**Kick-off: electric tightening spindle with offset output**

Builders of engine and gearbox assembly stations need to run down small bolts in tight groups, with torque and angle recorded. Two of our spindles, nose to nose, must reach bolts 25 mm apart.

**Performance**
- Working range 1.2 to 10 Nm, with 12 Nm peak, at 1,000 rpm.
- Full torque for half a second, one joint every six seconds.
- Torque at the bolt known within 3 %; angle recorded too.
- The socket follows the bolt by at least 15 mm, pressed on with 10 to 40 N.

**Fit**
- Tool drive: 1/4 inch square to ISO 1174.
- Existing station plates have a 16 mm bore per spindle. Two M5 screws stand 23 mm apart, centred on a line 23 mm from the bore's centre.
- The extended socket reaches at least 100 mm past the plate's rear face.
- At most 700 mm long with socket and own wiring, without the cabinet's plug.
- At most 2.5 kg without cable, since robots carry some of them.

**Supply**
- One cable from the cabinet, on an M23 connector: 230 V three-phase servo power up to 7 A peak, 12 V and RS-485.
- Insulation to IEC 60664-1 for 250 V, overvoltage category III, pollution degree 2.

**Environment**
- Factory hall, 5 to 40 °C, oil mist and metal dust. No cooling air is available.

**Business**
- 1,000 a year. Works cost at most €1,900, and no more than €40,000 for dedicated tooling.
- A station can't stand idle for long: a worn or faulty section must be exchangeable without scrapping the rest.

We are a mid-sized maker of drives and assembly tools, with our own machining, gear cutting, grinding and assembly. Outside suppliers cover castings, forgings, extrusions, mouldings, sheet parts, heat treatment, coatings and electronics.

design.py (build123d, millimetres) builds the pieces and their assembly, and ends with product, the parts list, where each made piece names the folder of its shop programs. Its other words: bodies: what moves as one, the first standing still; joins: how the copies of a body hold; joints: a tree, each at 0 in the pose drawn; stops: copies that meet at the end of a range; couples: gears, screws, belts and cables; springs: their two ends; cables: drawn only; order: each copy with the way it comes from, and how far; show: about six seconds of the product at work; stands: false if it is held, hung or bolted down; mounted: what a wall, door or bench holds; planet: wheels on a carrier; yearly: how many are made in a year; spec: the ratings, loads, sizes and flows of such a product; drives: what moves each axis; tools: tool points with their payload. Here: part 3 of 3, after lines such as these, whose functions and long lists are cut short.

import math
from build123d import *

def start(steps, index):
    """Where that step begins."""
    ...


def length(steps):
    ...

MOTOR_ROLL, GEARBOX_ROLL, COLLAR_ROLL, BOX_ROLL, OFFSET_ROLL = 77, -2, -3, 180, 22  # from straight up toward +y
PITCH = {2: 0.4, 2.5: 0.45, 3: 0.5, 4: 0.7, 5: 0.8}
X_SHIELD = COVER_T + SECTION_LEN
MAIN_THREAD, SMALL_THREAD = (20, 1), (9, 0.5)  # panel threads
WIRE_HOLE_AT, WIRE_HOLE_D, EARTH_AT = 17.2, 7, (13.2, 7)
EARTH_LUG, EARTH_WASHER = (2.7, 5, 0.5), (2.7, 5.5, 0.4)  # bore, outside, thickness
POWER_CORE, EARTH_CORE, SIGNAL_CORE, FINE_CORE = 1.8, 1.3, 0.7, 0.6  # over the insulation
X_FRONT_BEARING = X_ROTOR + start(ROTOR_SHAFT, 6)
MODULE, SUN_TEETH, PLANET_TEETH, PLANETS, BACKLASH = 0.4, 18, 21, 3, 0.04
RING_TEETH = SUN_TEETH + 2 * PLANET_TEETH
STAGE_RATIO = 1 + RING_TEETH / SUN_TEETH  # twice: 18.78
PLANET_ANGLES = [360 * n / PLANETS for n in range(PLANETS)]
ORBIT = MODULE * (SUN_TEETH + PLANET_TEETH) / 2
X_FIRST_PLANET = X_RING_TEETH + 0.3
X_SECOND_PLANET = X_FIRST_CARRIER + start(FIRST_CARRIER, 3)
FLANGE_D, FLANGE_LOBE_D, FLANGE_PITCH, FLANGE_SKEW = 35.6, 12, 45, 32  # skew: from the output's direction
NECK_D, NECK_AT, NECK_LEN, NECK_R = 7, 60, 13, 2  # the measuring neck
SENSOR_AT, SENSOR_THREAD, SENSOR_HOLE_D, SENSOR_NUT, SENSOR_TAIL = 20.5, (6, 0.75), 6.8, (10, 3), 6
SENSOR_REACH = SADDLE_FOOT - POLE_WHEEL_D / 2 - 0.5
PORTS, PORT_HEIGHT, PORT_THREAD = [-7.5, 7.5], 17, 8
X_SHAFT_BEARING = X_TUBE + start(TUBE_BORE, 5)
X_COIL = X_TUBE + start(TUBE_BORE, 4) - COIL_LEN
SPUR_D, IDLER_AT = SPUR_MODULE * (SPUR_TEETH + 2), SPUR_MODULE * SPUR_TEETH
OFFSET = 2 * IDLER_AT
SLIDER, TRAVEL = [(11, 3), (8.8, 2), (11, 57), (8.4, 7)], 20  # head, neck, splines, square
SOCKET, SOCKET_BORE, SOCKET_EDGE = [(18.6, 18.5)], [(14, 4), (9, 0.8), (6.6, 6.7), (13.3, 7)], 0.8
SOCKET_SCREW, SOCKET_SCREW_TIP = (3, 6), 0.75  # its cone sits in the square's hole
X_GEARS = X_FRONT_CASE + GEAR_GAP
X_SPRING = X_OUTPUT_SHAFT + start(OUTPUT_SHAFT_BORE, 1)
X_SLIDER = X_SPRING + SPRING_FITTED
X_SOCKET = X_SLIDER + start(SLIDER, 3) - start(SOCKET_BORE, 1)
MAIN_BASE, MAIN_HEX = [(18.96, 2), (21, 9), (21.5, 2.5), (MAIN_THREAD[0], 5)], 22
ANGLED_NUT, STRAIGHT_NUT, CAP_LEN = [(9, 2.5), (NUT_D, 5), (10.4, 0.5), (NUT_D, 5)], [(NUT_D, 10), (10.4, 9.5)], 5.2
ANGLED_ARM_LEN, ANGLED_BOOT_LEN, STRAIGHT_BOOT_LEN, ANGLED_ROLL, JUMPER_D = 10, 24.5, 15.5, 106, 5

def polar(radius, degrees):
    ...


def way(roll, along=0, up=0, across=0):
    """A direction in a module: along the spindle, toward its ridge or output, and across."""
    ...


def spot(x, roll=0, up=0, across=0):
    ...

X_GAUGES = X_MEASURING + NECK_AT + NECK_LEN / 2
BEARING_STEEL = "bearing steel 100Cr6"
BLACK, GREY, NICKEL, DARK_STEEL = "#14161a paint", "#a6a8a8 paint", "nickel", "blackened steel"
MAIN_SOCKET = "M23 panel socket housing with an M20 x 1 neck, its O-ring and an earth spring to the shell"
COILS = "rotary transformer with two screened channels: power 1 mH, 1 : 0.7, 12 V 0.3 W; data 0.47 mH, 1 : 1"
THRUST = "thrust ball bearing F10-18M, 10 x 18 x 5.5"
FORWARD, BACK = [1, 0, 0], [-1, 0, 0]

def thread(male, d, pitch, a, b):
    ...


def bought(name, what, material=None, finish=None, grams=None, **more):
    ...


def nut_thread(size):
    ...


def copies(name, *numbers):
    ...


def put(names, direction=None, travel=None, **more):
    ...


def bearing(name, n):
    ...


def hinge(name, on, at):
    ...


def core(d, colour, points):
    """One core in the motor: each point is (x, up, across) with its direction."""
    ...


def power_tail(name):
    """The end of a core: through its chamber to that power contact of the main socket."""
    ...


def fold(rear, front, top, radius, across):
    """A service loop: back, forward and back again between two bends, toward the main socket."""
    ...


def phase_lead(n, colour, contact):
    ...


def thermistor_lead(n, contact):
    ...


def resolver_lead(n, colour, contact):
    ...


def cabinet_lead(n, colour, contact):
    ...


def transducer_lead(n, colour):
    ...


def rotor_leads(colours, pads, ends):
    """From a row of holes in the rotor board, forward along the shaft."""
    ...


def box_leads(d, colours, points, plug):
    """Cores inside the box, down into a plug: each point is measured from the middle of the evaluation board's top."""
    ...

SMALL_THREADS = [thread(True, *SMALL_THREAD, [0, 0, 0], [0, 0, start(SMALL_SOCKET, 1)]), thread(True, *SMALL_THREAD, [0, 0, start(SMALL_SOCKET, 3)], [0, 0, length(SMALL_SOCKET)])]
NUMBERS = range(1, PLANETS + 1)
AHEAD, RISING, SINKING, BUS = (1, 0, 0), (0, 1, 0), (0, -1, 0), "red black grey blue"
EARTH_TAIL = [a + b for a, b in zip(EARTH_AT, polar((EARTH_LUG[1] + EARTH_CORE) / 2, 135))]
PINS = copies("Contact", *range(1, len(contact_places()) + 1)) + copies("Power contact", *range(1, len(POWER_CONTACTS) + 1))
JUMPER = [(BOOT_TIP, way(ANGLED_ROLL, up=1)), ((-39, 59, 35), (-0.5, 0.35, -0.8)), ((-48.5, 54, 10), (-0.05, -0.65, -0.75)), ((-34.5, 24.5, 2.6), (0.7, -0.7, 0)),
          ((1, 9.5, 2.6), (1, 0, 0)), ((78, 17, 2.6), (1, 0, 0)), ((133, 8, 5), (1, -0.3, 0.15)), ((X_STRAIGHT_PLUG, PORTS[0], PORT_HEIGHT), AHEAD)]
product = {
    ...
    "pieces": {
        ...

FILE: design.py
        **bought("Tie washer", "serrated lock washer DIN 6798 A 3.2", "spring steel", DARK_STEEL, 0.06),
        **bought("Interface screw", "ISO4762 M2x6"),
        **bought("Cover screw", "ISO4762 M3x50", finish=DARK_STEEL),
        **bought("Earth lug", "ring terminal M2.5 for 0.5 mm2", "copper", "tin", 0.06),
        **bought("Earth washer", "serrated lock washer DIN 6798 A 2.7", "spring steel", "zinc steel", 0.05),
        **bought("Lead bush", "insulating bush 6.9 x 6.2 x 5", "PA6", "white plastic", 0.04),
        **bought("Coil bush", "insulating shoulder bush 4 x 3 x 14", "PA6", "white plastic", 0.09),
        **bought("Earth screw", "ISO4762 M2.5x5"),
        **bought("Main socket base", MAIN_SOCKET, "brass", BLACK, 20, threads=[thread(True, *MAIN_THREAD, [0, 0, start(MAIN_BASE, 3)], [0, 0, length(MAIN_BASE)])]),
        **bought("Main socket insert", "keyed hybrid crimp insert for the M23 socket, CTI 600: 3 + PE power pins, 10 A 400 V, with reinforced insulation from 13 signal pins", "PA6-GF30 V0", "black plastic", 5.5),
        **bought("Main socket shell", MAIN_SOCKET, "brass", NICKEL, 11),
        **bought("Contact", "crimp pin contact 0.6 mm for the M23 socket, 2 A", "brass", "gold", 0.07),
        **bought("Power contact", "crimp pin contact 1.5 mm for the M23 socket, 10 A", "brass", "gold", 0.36),
        **bought("Motor socket", "M9 panel socket, 4 pins, 3 A 60 V, black", "brass", BLACK, 6, threads=SMALL_THREADS),
        **bought("Box socket", "M9 panel socket, 4 pins, 3 A 60 V", "brass", NICKEL, 6, threads=SMALL_THREADS),
        **bought("Angled plug nut", "M9 angled plug, 4 pins, moulded on the jumper", "brass", NICKEL, 4, threads=nut_thread(length(ANGLED_NUT))),
        **bought("Angled plug", "M9 angled plug, 4 pins, moulded on the jumper", "PA6", "#26282b plastic", 4),
        **bought("Straight plug nut", "M9 straight plug, 4 pins, moulded on the jumper", "brass", NICKEL, 6, threads=nut_thread(length(STRAIGHT_NUT))),
        **bought("Straight plug", "M9 straight plug, 4 pins, moulded on the jumper", "PA6", "black plastic", 3),
        **bought("Dust cap", "M9 protective cap", "brass", NICKEL, 2, threads=nut_thread(CAP_LEN)),
        **bought("First pin", "hardened dowel pin ISO 8734 3 m6 x 12", BEARING_STEEL, "steel", 0.7),
        **bought("Second pin", "hardened dowel pin ISO 8734 3 m6 x 26", BEARING_STEEL, "steel", 1.4),
        **bought("Idler pin", "hardened dowel pin ISO 8734 6 m6 x 40", BEARING_STEEL, "steel", 8.8),
        **bought("Dowel", "ISO2338 4x20"),
        **bought("Sun pin", "spring pin ISO 8752 1.5 x 8", "spring steel", "steel", 0.08),
        **bought("Planet cage", "needle roller cage K 3 x 5 x 7", BEARING_STEEL, "steel", 0.3),
        **bought("Idler needles", "needle roller cage K 6 x 9 x 8", BEARING_STEEL, "steel", 0.8),
        **bought("Output cage", "needle roller cage K 13 x 16 x 14", BEARING_STEEL, "steel", 3),
        **bought("Cup bearing", "drawn cup needle bearing HK 1312, 13 x 19 x 12", BEARING_STEEL, "steel", 9),
        **bought("Thrust race", THRUST, BEARING_STEEL, "steel", 3.4),
        **bought("Thrust washer", THRUST, BEARING_STEEL, "steel", 2),
        **bought("Bore circlip", "circlip DIN 472 25 x 1.2", "spring steel", DARK_STEEL, 1.4, flexible=True),
        **bought("Shaft circlip", "circlip DIN 471 10 x 1", "spring steel", DARK_STEEL, 0.4, flexible=True),
        **bought("Output circlip", "snap ring without lugs for an 8 mm shaft, 7.6 x 10.4 x 0.8", "spring steel", DARK_STEEL, 0.2, flexible=True),
        **bought("Tube circlip", "snap ring without lugs for a 22 mm bore, SB 22, 19.2 x 22.7 x 1", "spring steel", DARK_STEEL, 0.8, flexible=True),
        **bought("Pole wheel", "magnetic pole wheel 16 x 23 x 5, two tracks", "steel", "#4a3a30 plastic", 6),
        **bought("Angle sensor", "magnetoresistive quadrature sensor, M6 barrel, 5 V 10 mA", "brass", "brass", 4, threads=[thread(True, *SENSOR_THREAD, [0, 0, SENSOR_NUT[1] + 0.5], [0, 0, -SENSOR_REACH])]),
        **bought("Sensor nut", "ISO4035 M6x0.75"),
        **bought("Stator coil", f"outer half, in ferrite 18.6 x 25 x 13, of a {COILS}", "ferrite", "copper", 14),
        **bought("Rotor coil", f"inner half, in ferrite 13 x 18 x 12.5, of a {COILS}", "ferrite", "copper", 8),
        **bought("Strain gauge", "foil strain gauge 1000 ohm, 45 degree grid", "polyimide", "#c8862a plastic", 0.01),
        **bought("Rotor board screw", "ISO4762 M2x5"),
        **bought("Saddle screw", "ISO4762 M3x10"),
        **bought("Box screw", "ISO4762 M4x30", finish=DARK_STEEL),
        **bought("Board screw", "ISO4762 M3x6"),
        **bought("Flange screw", "ISO4762 M5x20", finish="zinc steel"),
        **bought("Case screw", "ISO4762 M4x70", finish="steel"),
        **bought("Socket screw", "cone point set screw ISO 4027 M3 x 6 with a locking patch", "steel", DARK_STEEL, 0.25,
                 threads=[thread(True, 3, PITCH[3], [0, 0, 0], [0, 0, (3 - SOCKET_SCREW_TIP) / 2 - SOCKET_SCREW[1]])]),
        **bought("Tube label", "self-adhesive foil label 80 x 25", "PET", "white plastic", 0.3),
        **bought("Gearbox label", "self-adhesive foil label 47 x 21", "PET", "#34373a plastic", 0.2),
        **bought("Box label", "self-adhesive foil label 57 x 24", "PET", "#34373a plastic", 0.2),
    },
    "bodies": {
        "frame": ["Motor housing-1"],
        "rotor": ["Rotor shaft-1", "Magnet ring-1", "Resolver rotor-1", "Resolver circlip-1", "Sun-1", "Sun pin-1", *copies("Inner ring 688", 1, 2)],
        "first carrier": ["First carrier-1", "Middle washer-1", *copies("First pin", *NUMBERS)],
        **{f"first planet {n}": [f"First planet-{n}", f"Planet cage-{n}"] for n in NUMBERS},
        **{f"second planet {n}": [f"Second planet-{n}", *copies("Planet cage", n + PLANETS, n + 2 * PLANETS)] for n in NUMBERS},
        "measuring shaft": ["Measuring shaft-1", "Output carrier-1", "Bearing spacer-1", "Input gear-1", *copies("Second pin", *NUMBERS), *copies("Inner ring 6900", 1, 2, 3), "Inner ring 6802-1",
                            *copies("Shaft circlip", 1, 2), "Pole wheel-1", "Rotor coil-1", "Rotor board-1", *copies("Rotor board screw", 1, 2), *copies("Strain gauge", 1, 2, 3, 4)],
        "idler": ["Idler-1", *copies("Idler needles", 1, 2)],
        "spindle": ["Output shaft-1", "Spline tube-1", "Inner ring 688-3", "Thrust washer-1", "Output circlip-1", "Cage washer-1", "Spring-1"],
        "slide": ["Sliding shaft-1", "Socket-1", "Socket screw-1"],
    },
    "joins": [
        ["Stator-1", "Motor housing-1", "press"], ["Ridge cap-1", "Motor housing-1", "glue"], ["Magnet ring-1", "Rotor shaft-1", "glue"],
        ["Resolver cap-1", "Resolver stator-1", "glue"], ["Sun pin-1", "Sun-1", "press"], ["Sun pin-1", "Rotor shaft-1", "press"],
        *[[f"Inner ring 688-{n}", "Rotor shaft-1", "press"] for n in (1, 2)],  # the wave washer holds the rear outer ring against its shoulder
        ["Lead bush-1", "Rear shield-1", "glue"], ["Coil bush-1", "Saddle-1", "glue"],
        ["Front shield-1", "Motor housing-1", "glue"], ["Bearing neck-1", "Ring housing-1", "glue"],  # strong thread locker: these stay when the modules are unscrewed
        *[[f"First pin-{n}", "First carrier-1", "press"] for n in NUMBERS], *[[f"Second pin-{n}", "Output carrier-1", "press"] for n in NUMBERS],
        *[[f"Inner ring 6900-{n}", "Output carrier-1", "press"] for n in (1, 2)],
        ["Inner ring 6900-3", "Measuring shaft-1", "press"], ["Inner ring 6802-1", "Measuring shaft-1", "press"],
        ["Pole wheel-1", "Measuring shaft-1", "glue"], ["Rotor coil-1", "Measuring shaft-1", "glue"], ["Stator coil-1", "Transducer tube-1", "glue"],
        *[[gauge, "Measuring shaft-1", "glue"] for gauge in copies("Strain gauge", 1, 2, 3, 4)],
        ["Pilot ring-1", "Rear case-1", "press"], ["Cup bearing-1", "Rear case-1", "press"], ["Cup bearing-2", "Front case-1", "press"],
        ["Nose sleeve-1", "Front case-1", "press"], ["Idler pin-1", "Front case-1", "press"], ["Dowel-1", "Front case-1", "press"], ["Nose bush-1", "Nose sleeve-1", "press"],
        ["Inner ring 688-3", "Output shaft-1", "press"], ["Shaft seal-1", "Nose sleeve-1", "press"],
        ["Spline tube-1", "Output shaft-1", "press"],  # with retaining compound, 15 kN along the axis; the dogs back it in torque
        *[[part, "Main socket insert-1", "press"] for part in ("Main socket base-1", *PINS)],  # contacts and insert clip in from behind
        ["Main socket shell-1", "Main socket base-1", "press"],
        ["Tube label-1", "Transducer tube-1", "glue"], ["Gearbox label-1", "Ring housing-1", "glue"], ["Box label-1", "Box-1", "glue"],
    ],
    "joints": [
        hinge("spindle", "frame", spot(X_GEARS, OFFSET_ROLL, OFFSET)),
        {"name": "slide", "type": "slide", "on": "spindle", "moves": "slide", "at": spot(X_SLIDER, OFFSET_ROLL, OFFSET), "axis": BACK, "range": [0, TRAVEL]},
        hinge("idler", "frame", spot(X_GEARS, OFFSET_ROLL, IDLER_AT)),
        hinge("measuring shaft", "frame", spot(X_SHAFT_BEARING)),
        hinge("first carrier", "frame", spot(X_SECOND_PLANET)),
        hinge("rotor", "frame", spot(X_FRONT_BEARING)),
        *[hinge(f"second planet {n}", "measuring shaft", spot(X_SECOND_PLANET, OFFSET_ROLL - a, ORBIT)) for n, a in zip(NUMBERS, PLANET_ANGLES)],
        *[hinge(f"first planet {n}", "first carrier", spot(X_FIRST_PLANET, OFFSET_ROLL - a, ORBIT)) for n, a in zip(NUMBERS, PLANET_ANGLES)],
    ],
    "stops": [{"joint": "slide", "at": 0, "between": ["Sliding shaft-1", "Spline tube-1"]}, {"joint": "slide", "at": TRAVEL, "between": ["Sliding shaft-1", "Output shaft-1"]}],
    "couples": [
        {"follows": "idler", "drive": "spindle", "ratio": -1, "between": ["Idler-1", "Output shaft-1"]},
        {"follows": "measuring shaft", "drive": "idler", "ratio": -1, "between": ["Input gear-1", "Idler-1"]},
        *[{"follows": f"second planet {n}", "drive": "measuring shaft", "ratio": -RING_TEETH / PLANET_TEETH, "between": [f"Second planet-{n}", "Ring housing-1"], "planet": True} for n in NUMBERS],
        {"follows": "first carrier", "drive": "measuring shaft", "ratio": STAGE_RATIO, "between": ["First carrier-1", "Second planet-1"], "planet": True},
        *[{"follows": f"first planet {n}", "drive": "first carrier", "ratio": -RING_TEETH / PLANET_TEETH, "between": [f"First planet-{n}", "Ring housing-1"], "planet": True} for n in NUMBERS],
        {"follows": "rotor", "drive": "first carrier", "ratio": STAGE_RATIO, "between": ["Sun-1", "First planet-1"], "planet": True},
    ],
    "springs": [{"copy": "Spring-1", "from": ["spindle", spot(X_SPRING, OFFSET_ROLL, OFFSET)], "to": ["slide", spot(X_SLIDER, OFFSET_ROLL, OFFSET)]}],
    # 0.64 Nm x 18.78 x 0.93 x 0.9 = 10 Nm; 18,780 rpm / 18.78 = 1,000 rpm
    # Rated is the top of the working range, given for the half second of a tightening and not without pause
    "drives": [{"joint": "spindle", "by": ["Stator-1", "Magnet ring-1"], "rated": 10, "peak": 12, "speed": 6000}],
    "tools": [{"on": "Socket-1", "at": spot(X_SOCKET + length(SOCKET), OFFSET_ROLL, OFFSET), "payload_kg": 0.1}],
    # Rails. All come from the cabinet through the M23 socket; the cabinet's stop chain cuts the amplifier. There is no brake and no fan.
    #   Phases: servo amplifier, 230 V, 7 A peak -> power contacts U, V and W -> three double-insulated 0.5 mm2 leads, 2 mm clear of the interface board -> winding.
    #   The cabinet fuses the phases, and trips on the thermistor: contacts 5 and 6 -> the amplifier's isolated input. Neither touches a board.
    #   Earth: power contact PE -> the socket's shell, and -> lug on the rear shield's bare face. The joint faces of cover, rear section, shield and housing are bare,
    #   the tie screws bond cover and housing through serrated washers, and the stack is shrunk into the bare bore: under 0.1 ohm at 10 A from each.
    #   Resolver: amplifier, 7 V 10 kHz, 50 mA -> contacts 1 to 4, 7 and 8 -> six leads -> resolver stator; sine and cosine return to the amplifier. Contact 9 is the cable's screen.
    #   12 V, 0.15 A, with the RS-485 pair: controller -> contacts 10 to 13 -> interface board J1 (fuse; type memory on the bus) -> J2 -> motor socket -> jumper -> evaluation board J1.
    #   Spare socket, for a second transducer: evaluation board J2, wired like J1. A TVS array at J1 clamps the pair of both.
    #   5 V, 50 mA: evaluation board's regulator -> J3 -> angle sensor. Coil driver, 12 V 13 mA -> J4 -> power channel of the stator coil.
    #   3.3 V, 10 mA: rotor coil, 6 V -> rotor board J1 -> rectifier and regulator -> J2 -> gauge bridge.
    #   Torque: rotor board J1 -> data channel of the coils -> evaluation board J4, 250 kbit/s: 10,000 readings a second, 0.6 degrees apart at full speed.
    # No lead can be swapped with harm: the interface board's J1 has five ways and its J2 four; the evaluation board's J1 and J2 have four, J3 five and J4 six.
    # The keyed M23 insert is the one plug of all the motor's leads. They are crimped outside the open rear section, and their loops let the cover stand 45 mm off.
    "cables": [
        {"d": JUMPER_D, "finish": "black rubber", "through": [["frame", list(at), list(heading)] for at, heading in JUMPER]},
        *[phase_lead(n, *row) for n, row in enumerate(zip(("brown", "black", "grey"), "UVW"))],
        core(EARTH_CORE, "green", [((X_SHIELD - EARTH_LUG[2], *EARTH_TAIL), BACK), *fold(13, 27.5, 10.2, 4.3, EARTH_AT[1]), *power_tail("PE")]),
        *[thermistor_lead(n, contact) for n, contact in enumerate((6, 5))],
        *[resolver_lead(n, *row) for n, row in enumerate(zip("red white black red yellow blue".split(), (2, 4, 1, 3, 8, 7)))],
        *[cabinet_lead(n, colour, 10 + n) for n, colour in enumerate(BUS.split())],
        *[transducer_lead(n, colour) for n, colour in enumerate(BUS.split())],
        *[lead for y, plug in zip(PORTS, ("motor", "spare")) for lead in box_leads(SIGNAL_CORE, BUS, [((-53.5, y, 6.4), AHEAD), ((-37, y, 6.4), AHEAD), ((-29, y * 0.8, 8.6), AHEAD)], plug)],
        *box_leads(SIGNAL_CORE, "red black white green", [((-27, 0, 11.4), (0, 0, -1)), ((-23, 0, 8.6), AHEAD), ((-14, 0, 13), AHEAD), ((2, 0, 13), AHEAD), ((5.5, 0, 9.5), (0, 0, -1)), ((2, 0, 6), BACK), ((-14, 0, 6), BACK)], "sensor"),
        *box_leads(FINE_CORE, "red yellow white blue", [((30.5, 0, 33.2), BACK), ((26.5, 0, 29.8), (0, 0, -1)), ((26.5, 0, 16), (0, 0, -1)), ((23.5, 0, 13), BACK), ((12, 0, 13), BACK),
                                                        ((8.5, 0, 9.5), (0, 0, -1)), ((12, 0, 6), AHEAD), ((23.5, 0, 6), AHEAD)], "coil"),  # these two have a loop, to lower the box and unplug them
        *rotor_leads("red white green black", "bridge", [(X_GAUGES - 1, *polar(NECK_D / 2 + 0.35, a)) for a in (30, -30, -60, -120)]),
        *rotor_leads("yellow black white blue", "coil", [(X_COIL, *polar(7.8, a)) for a in (26, 34, 42, 50)]),
    ],
    # The module threads are right-handed, so the reaction of a tightening tends to undo them: the collar's two go home at 50 Nm and undo at 47,
    # against 13.3 at the most; the gearbox goes into the motor at 25. The flange screws take 6 Nm each.
    # These threads, the plug, the small sockets and all screws but the earth's and the tie screws get medium thread locker, which also seals the holes of the set screws and cover screws.
    # Anaerobic flange sealant, which leaves metal on metal, closes the three joints of the motor's tail, the saddle, the flange and the split of the offset drive.
    # Both come apart again, and aren't among the joins
    # The resolver is phased before its screw is tightened: direct current from U to V holds the rotor, and the resolver's stator is turned until it reads zero.
    "order": [
        put("Motor housing-1"),
        put(["Stator-1", "Winding-1"], BACK, 120),
        put("Ridge cap-1", FORWARD, 10),  # glued when the housing has cooled from shrinking
        {"group": "front shield", "steps": [put("Front shield-1"), put("O-ring-1", BACK, 25), put("Wave washer-1", BACK, 25)]},
        put("@front shield", FORWARD, 30),
        {"group": "rotor", "steps": [put("Rotor shaft-1"), put("Magnet ring-1", BACK, 130), put(bearing("688", 1), BACK, 40), put(bearing("688", 2), FORWARD, 45), put("Sun-1", FORWARD, 15),
                                     put("Sun pin-1", way(OFFSET_ROLL, up=1), 15)]},
        put("@rotor", BACK, 170),
        put("Rear shield-1", BACK, 40),
        put("Lead bush-1", BACK, 25),
        put(copies("Lock screw", 1, 2), way(MOTOR_ROLL, up=-1), 10),
        put("Resolver rotor-1", BACK, 20),
        put("Resolver circlip-1", BACK, 15),
        put("Resolver stator-1", BACK, 20),
        put("Resolver screw-1", way(MOTOR_ROLL, across=-1), 10),
        put("Resolver cap-1", BACK, 10),
        put("Earth lug-1", BACK, 20),
        put("Earth washer-1", BACK, 20),
        put("Earth screw-1", BACK, 25),
        put("Rear section-1", BACK, 25),
        {"group": "insert", "steps": [put("Main socket insert-1"), put(PINS, FORWARD, 30)]},
        {"group": "cover", "steps": [put("Connector cover-1"), put(["Main socket base-1", "Main socket shell-1"], BACK, 15), put("Motor socket-1", BACK, 15),
                                     put("Interface board-1", way(MOTOR_ROLL, up=1), 15), put(copies("Interface screw", 1, 2), way(MOTOR_ROLL, up=1), 15), put("@insert", FORWARD, 60)]},
        put("@cover", BACK, 40),
        put(copies("Tie washer", 1, 2), BACK, 30),
        put([*copies("Tie screw", 1, 2), *copies("Cover screw", 1, 2)], BACK, 60),
        *[{"group": f"planet {n}", "steps": [put(f"Second planet-{n}"), put(f"Planet cage-{n + PLANETS}", BACK, 10), put(f"Planet cage-{n + 2 * PLANETS}", FORWARD, 10)]} for n in NUMBERS],
        {"group": "output carrier", "steps": [put("Output carrier-1"), *[put(f"@planet {n}", way(OFFSET_ROLL - a, up=1), 15) for n, a in zip(NUMBERS, PLANET_ANGLES)],
                                              put(copies("Second pin", *NUMBERS), BACK, 30), put(bearing("6900", 1), FORWARD, 40), put("Bearing spacer-1", FORWARD, 30)]},
        {"group": "first carrier", "steps": [put("First carrier-1"), put(copies("First pin", *NUMBERS), BACK, 10), put(copies("Planet cage", *NUMBERS), BACK, 10), put(copies("First planet", *NUMBERS), BACK, 10)]},
        {"group": "gearbox", "steps": [put("Ring housing-1"), put("Bearing neck-1", FORWARD, 20), put("@output carrier", BACK, 100), put(bearing("6900", 2), FORWARD, 25), put("Shaft circlip-1", FORWARD, 20),
                                       put("Middle washer-1", BACK, 35), put("@first carrier", BACK, 55), put("End washer-1", BACK, 20), put("Bore circlip-1", BACK, 20), put("Gearbox label-1", way(-20, up=1), 20)]},
        put("@gearbox", FORWARD, 30),
        {"group": "measuring shaft", "steps": [put("Measuring shaft-1"), put("Pole wheel-1", FORWARD, 110), *[put(f"Strain gauge-{n + 1}", way(OFFSET_ROLL + 45 + 90 * n, up=1), 10) for n in range(4)],
                                               put("Rotor coil-1", FORWARD, 50), put("Rotor board-1", way(OFFSET_ROLL, up=1), 10), put(copies("Rotor board screw", 1, 2), way(OFFSET_ROLL, up=1), 12),
                                               put(bearing("6802", 1), BACK, 15)]},
        {"group": "collar", "steps": [put("Collar-1"), put("O-ring-2", FORWARD, 15)]},
        {"group": "box", "steps": [put("Box-1"), put(copies("Box socket", 1, 2), BACK, 12), put("Evaluation board-1", [0, 0, 1], 25), put(copies("Board screw", 1, 2, 3, 4), [0, 0, 1], 30),
                                   put("Box label-1", [0, -1, 0], 10), put("Box gasket-1", [0, 0, 1], 10)]},
        {"group": "transducer", "steps": [put("Transducer tube-1"), put("Stator coil-1", BACK, 100), put("@measuring shaft", BACK, 130), put(bearing("6900", 3), FORWARD, 35), put("Shaft circlip-2", FORWARD, 30),
                                          put("Tube circlip-1", FORWARD, 30),
                                          put("@collar", BACK, 20), put("Saddle-1", [0, 0, -1], 20), put(copies("Saddle screw", 1, 2, 3), [0, 0, -1], 20), put(["Angle sensor-1", "Coil bush-1"], [0, 0, -1], 20),
                                          put("Sensor nut-1", [0, 0, -1], 10), put("@box", [0, 0, -1], 20), put(copies("Box screw", 1, 2), [0, 0, -1], 40), put("Tube label-1", way(-13, up=1), 15)]},
        put("@transducer", FORWARD, 35),
        {"group": "holder", "steps": [put("Spline tube-1"), put("Sliding shaft-1", BACK, 125)]},
        # The needle cage goes on its journal first: the spline tube swells on its seat, and would not pass the needles in the sleeve.
        {"group": "output", "steps": [put("Output shaft-1"), put("Cage washer-1", FORWARD, 55), put("Output cage-1", FORWARD, 55), put("Spring-1", FORWARD, 40), put("@holder", FORWARD, 55)]},
        {"group": "rear case", "steps": [put("Rear case-1"), put("Cup bearing-1", BACK, 35), put("Pilot ring-1", BACK, 10)]},
        # The output's 688 is pressed by both rings with the shaft backed at its nose, which closes the thrust bearing.
        {"group": "offset drive", "steps": [put("Front case-1"), put("Nose sleeve-1", BACK, 125), put("Nose bush-1", FORWARD, 15), put("Shaft seal-1", BACK, 45), put("Cage washer-2", BACK, 45),
                                            put("Cup bearing-2", BACK, 35), put(["Idler pin-1", "Dowel-1"], BACK, 35), put("Input washer-2", BACK, 35),
                                            put("Idler washer-2", BACK, 35), put("@output", BACK, 175), put("Idler needles-2", BACK, 35), put("Idler needles-1", BACK, 35), put("Idler-1", BACK, 35),
                                            put("Input gear-1", BACK, 50), put("Input washer-1", BACK, 35), put("Idler washer-1", BACK, 35), put(["Thrust race-1", "Thrust washer-1"], BACK, 25),
                                            put("@rear case", BACK, 35), put(copies("Case screw", 1, 2, 3, 4), FORWARD, 120), put(bearing("688", 3), BACK, 20), put("Output circlip-1", BACK, 15), put("Plug-1", BACK, 15)]},
        put("@offset drive", FORWARD, 30),
        *[put(f"Flange screw-{n}", path=[[-22, 0, 0], way(OFFSET_ROLL + FLANGE_SKEW, up=out)]) for n, out in ((1, 40), (2, -40))],
        put("Socket-1", FORWARD, 15),
        put("Socket screw-1", way(OFFSET_ROLL, across=-1), 12),
        put(["Angled plug nut-1", "Angled plug-1"], BACK, 10),
        put(["Straight plug nut-1", "Straight plug-1"], BACK, 10),
        put("Dust cap-1", BACK, 10),
    ],
    "show": [{"move": {"spindle": 60, "slide": TRAVEL}, "seconds": 1.2}, {"move": {"spindle": 1500, "slide": TRAVEL - 4 * 1.25}, "seconds": 2.4, "steady": True},
             {"move": {"spindle": 1590}, "seconds": 1.4}, {"move": {"spindle": 1580, "slide": 0}, "seconds": 1}],
    "stands": False,
    "mounted": ["Front case-1"],
    "spec": {"grams": 2270, "volts": 230, "loads": [{"joint": "spindle", "newton_metres": 10}, {"on": "Socket-1", "newtons": 34, "way": BACK}]},
}
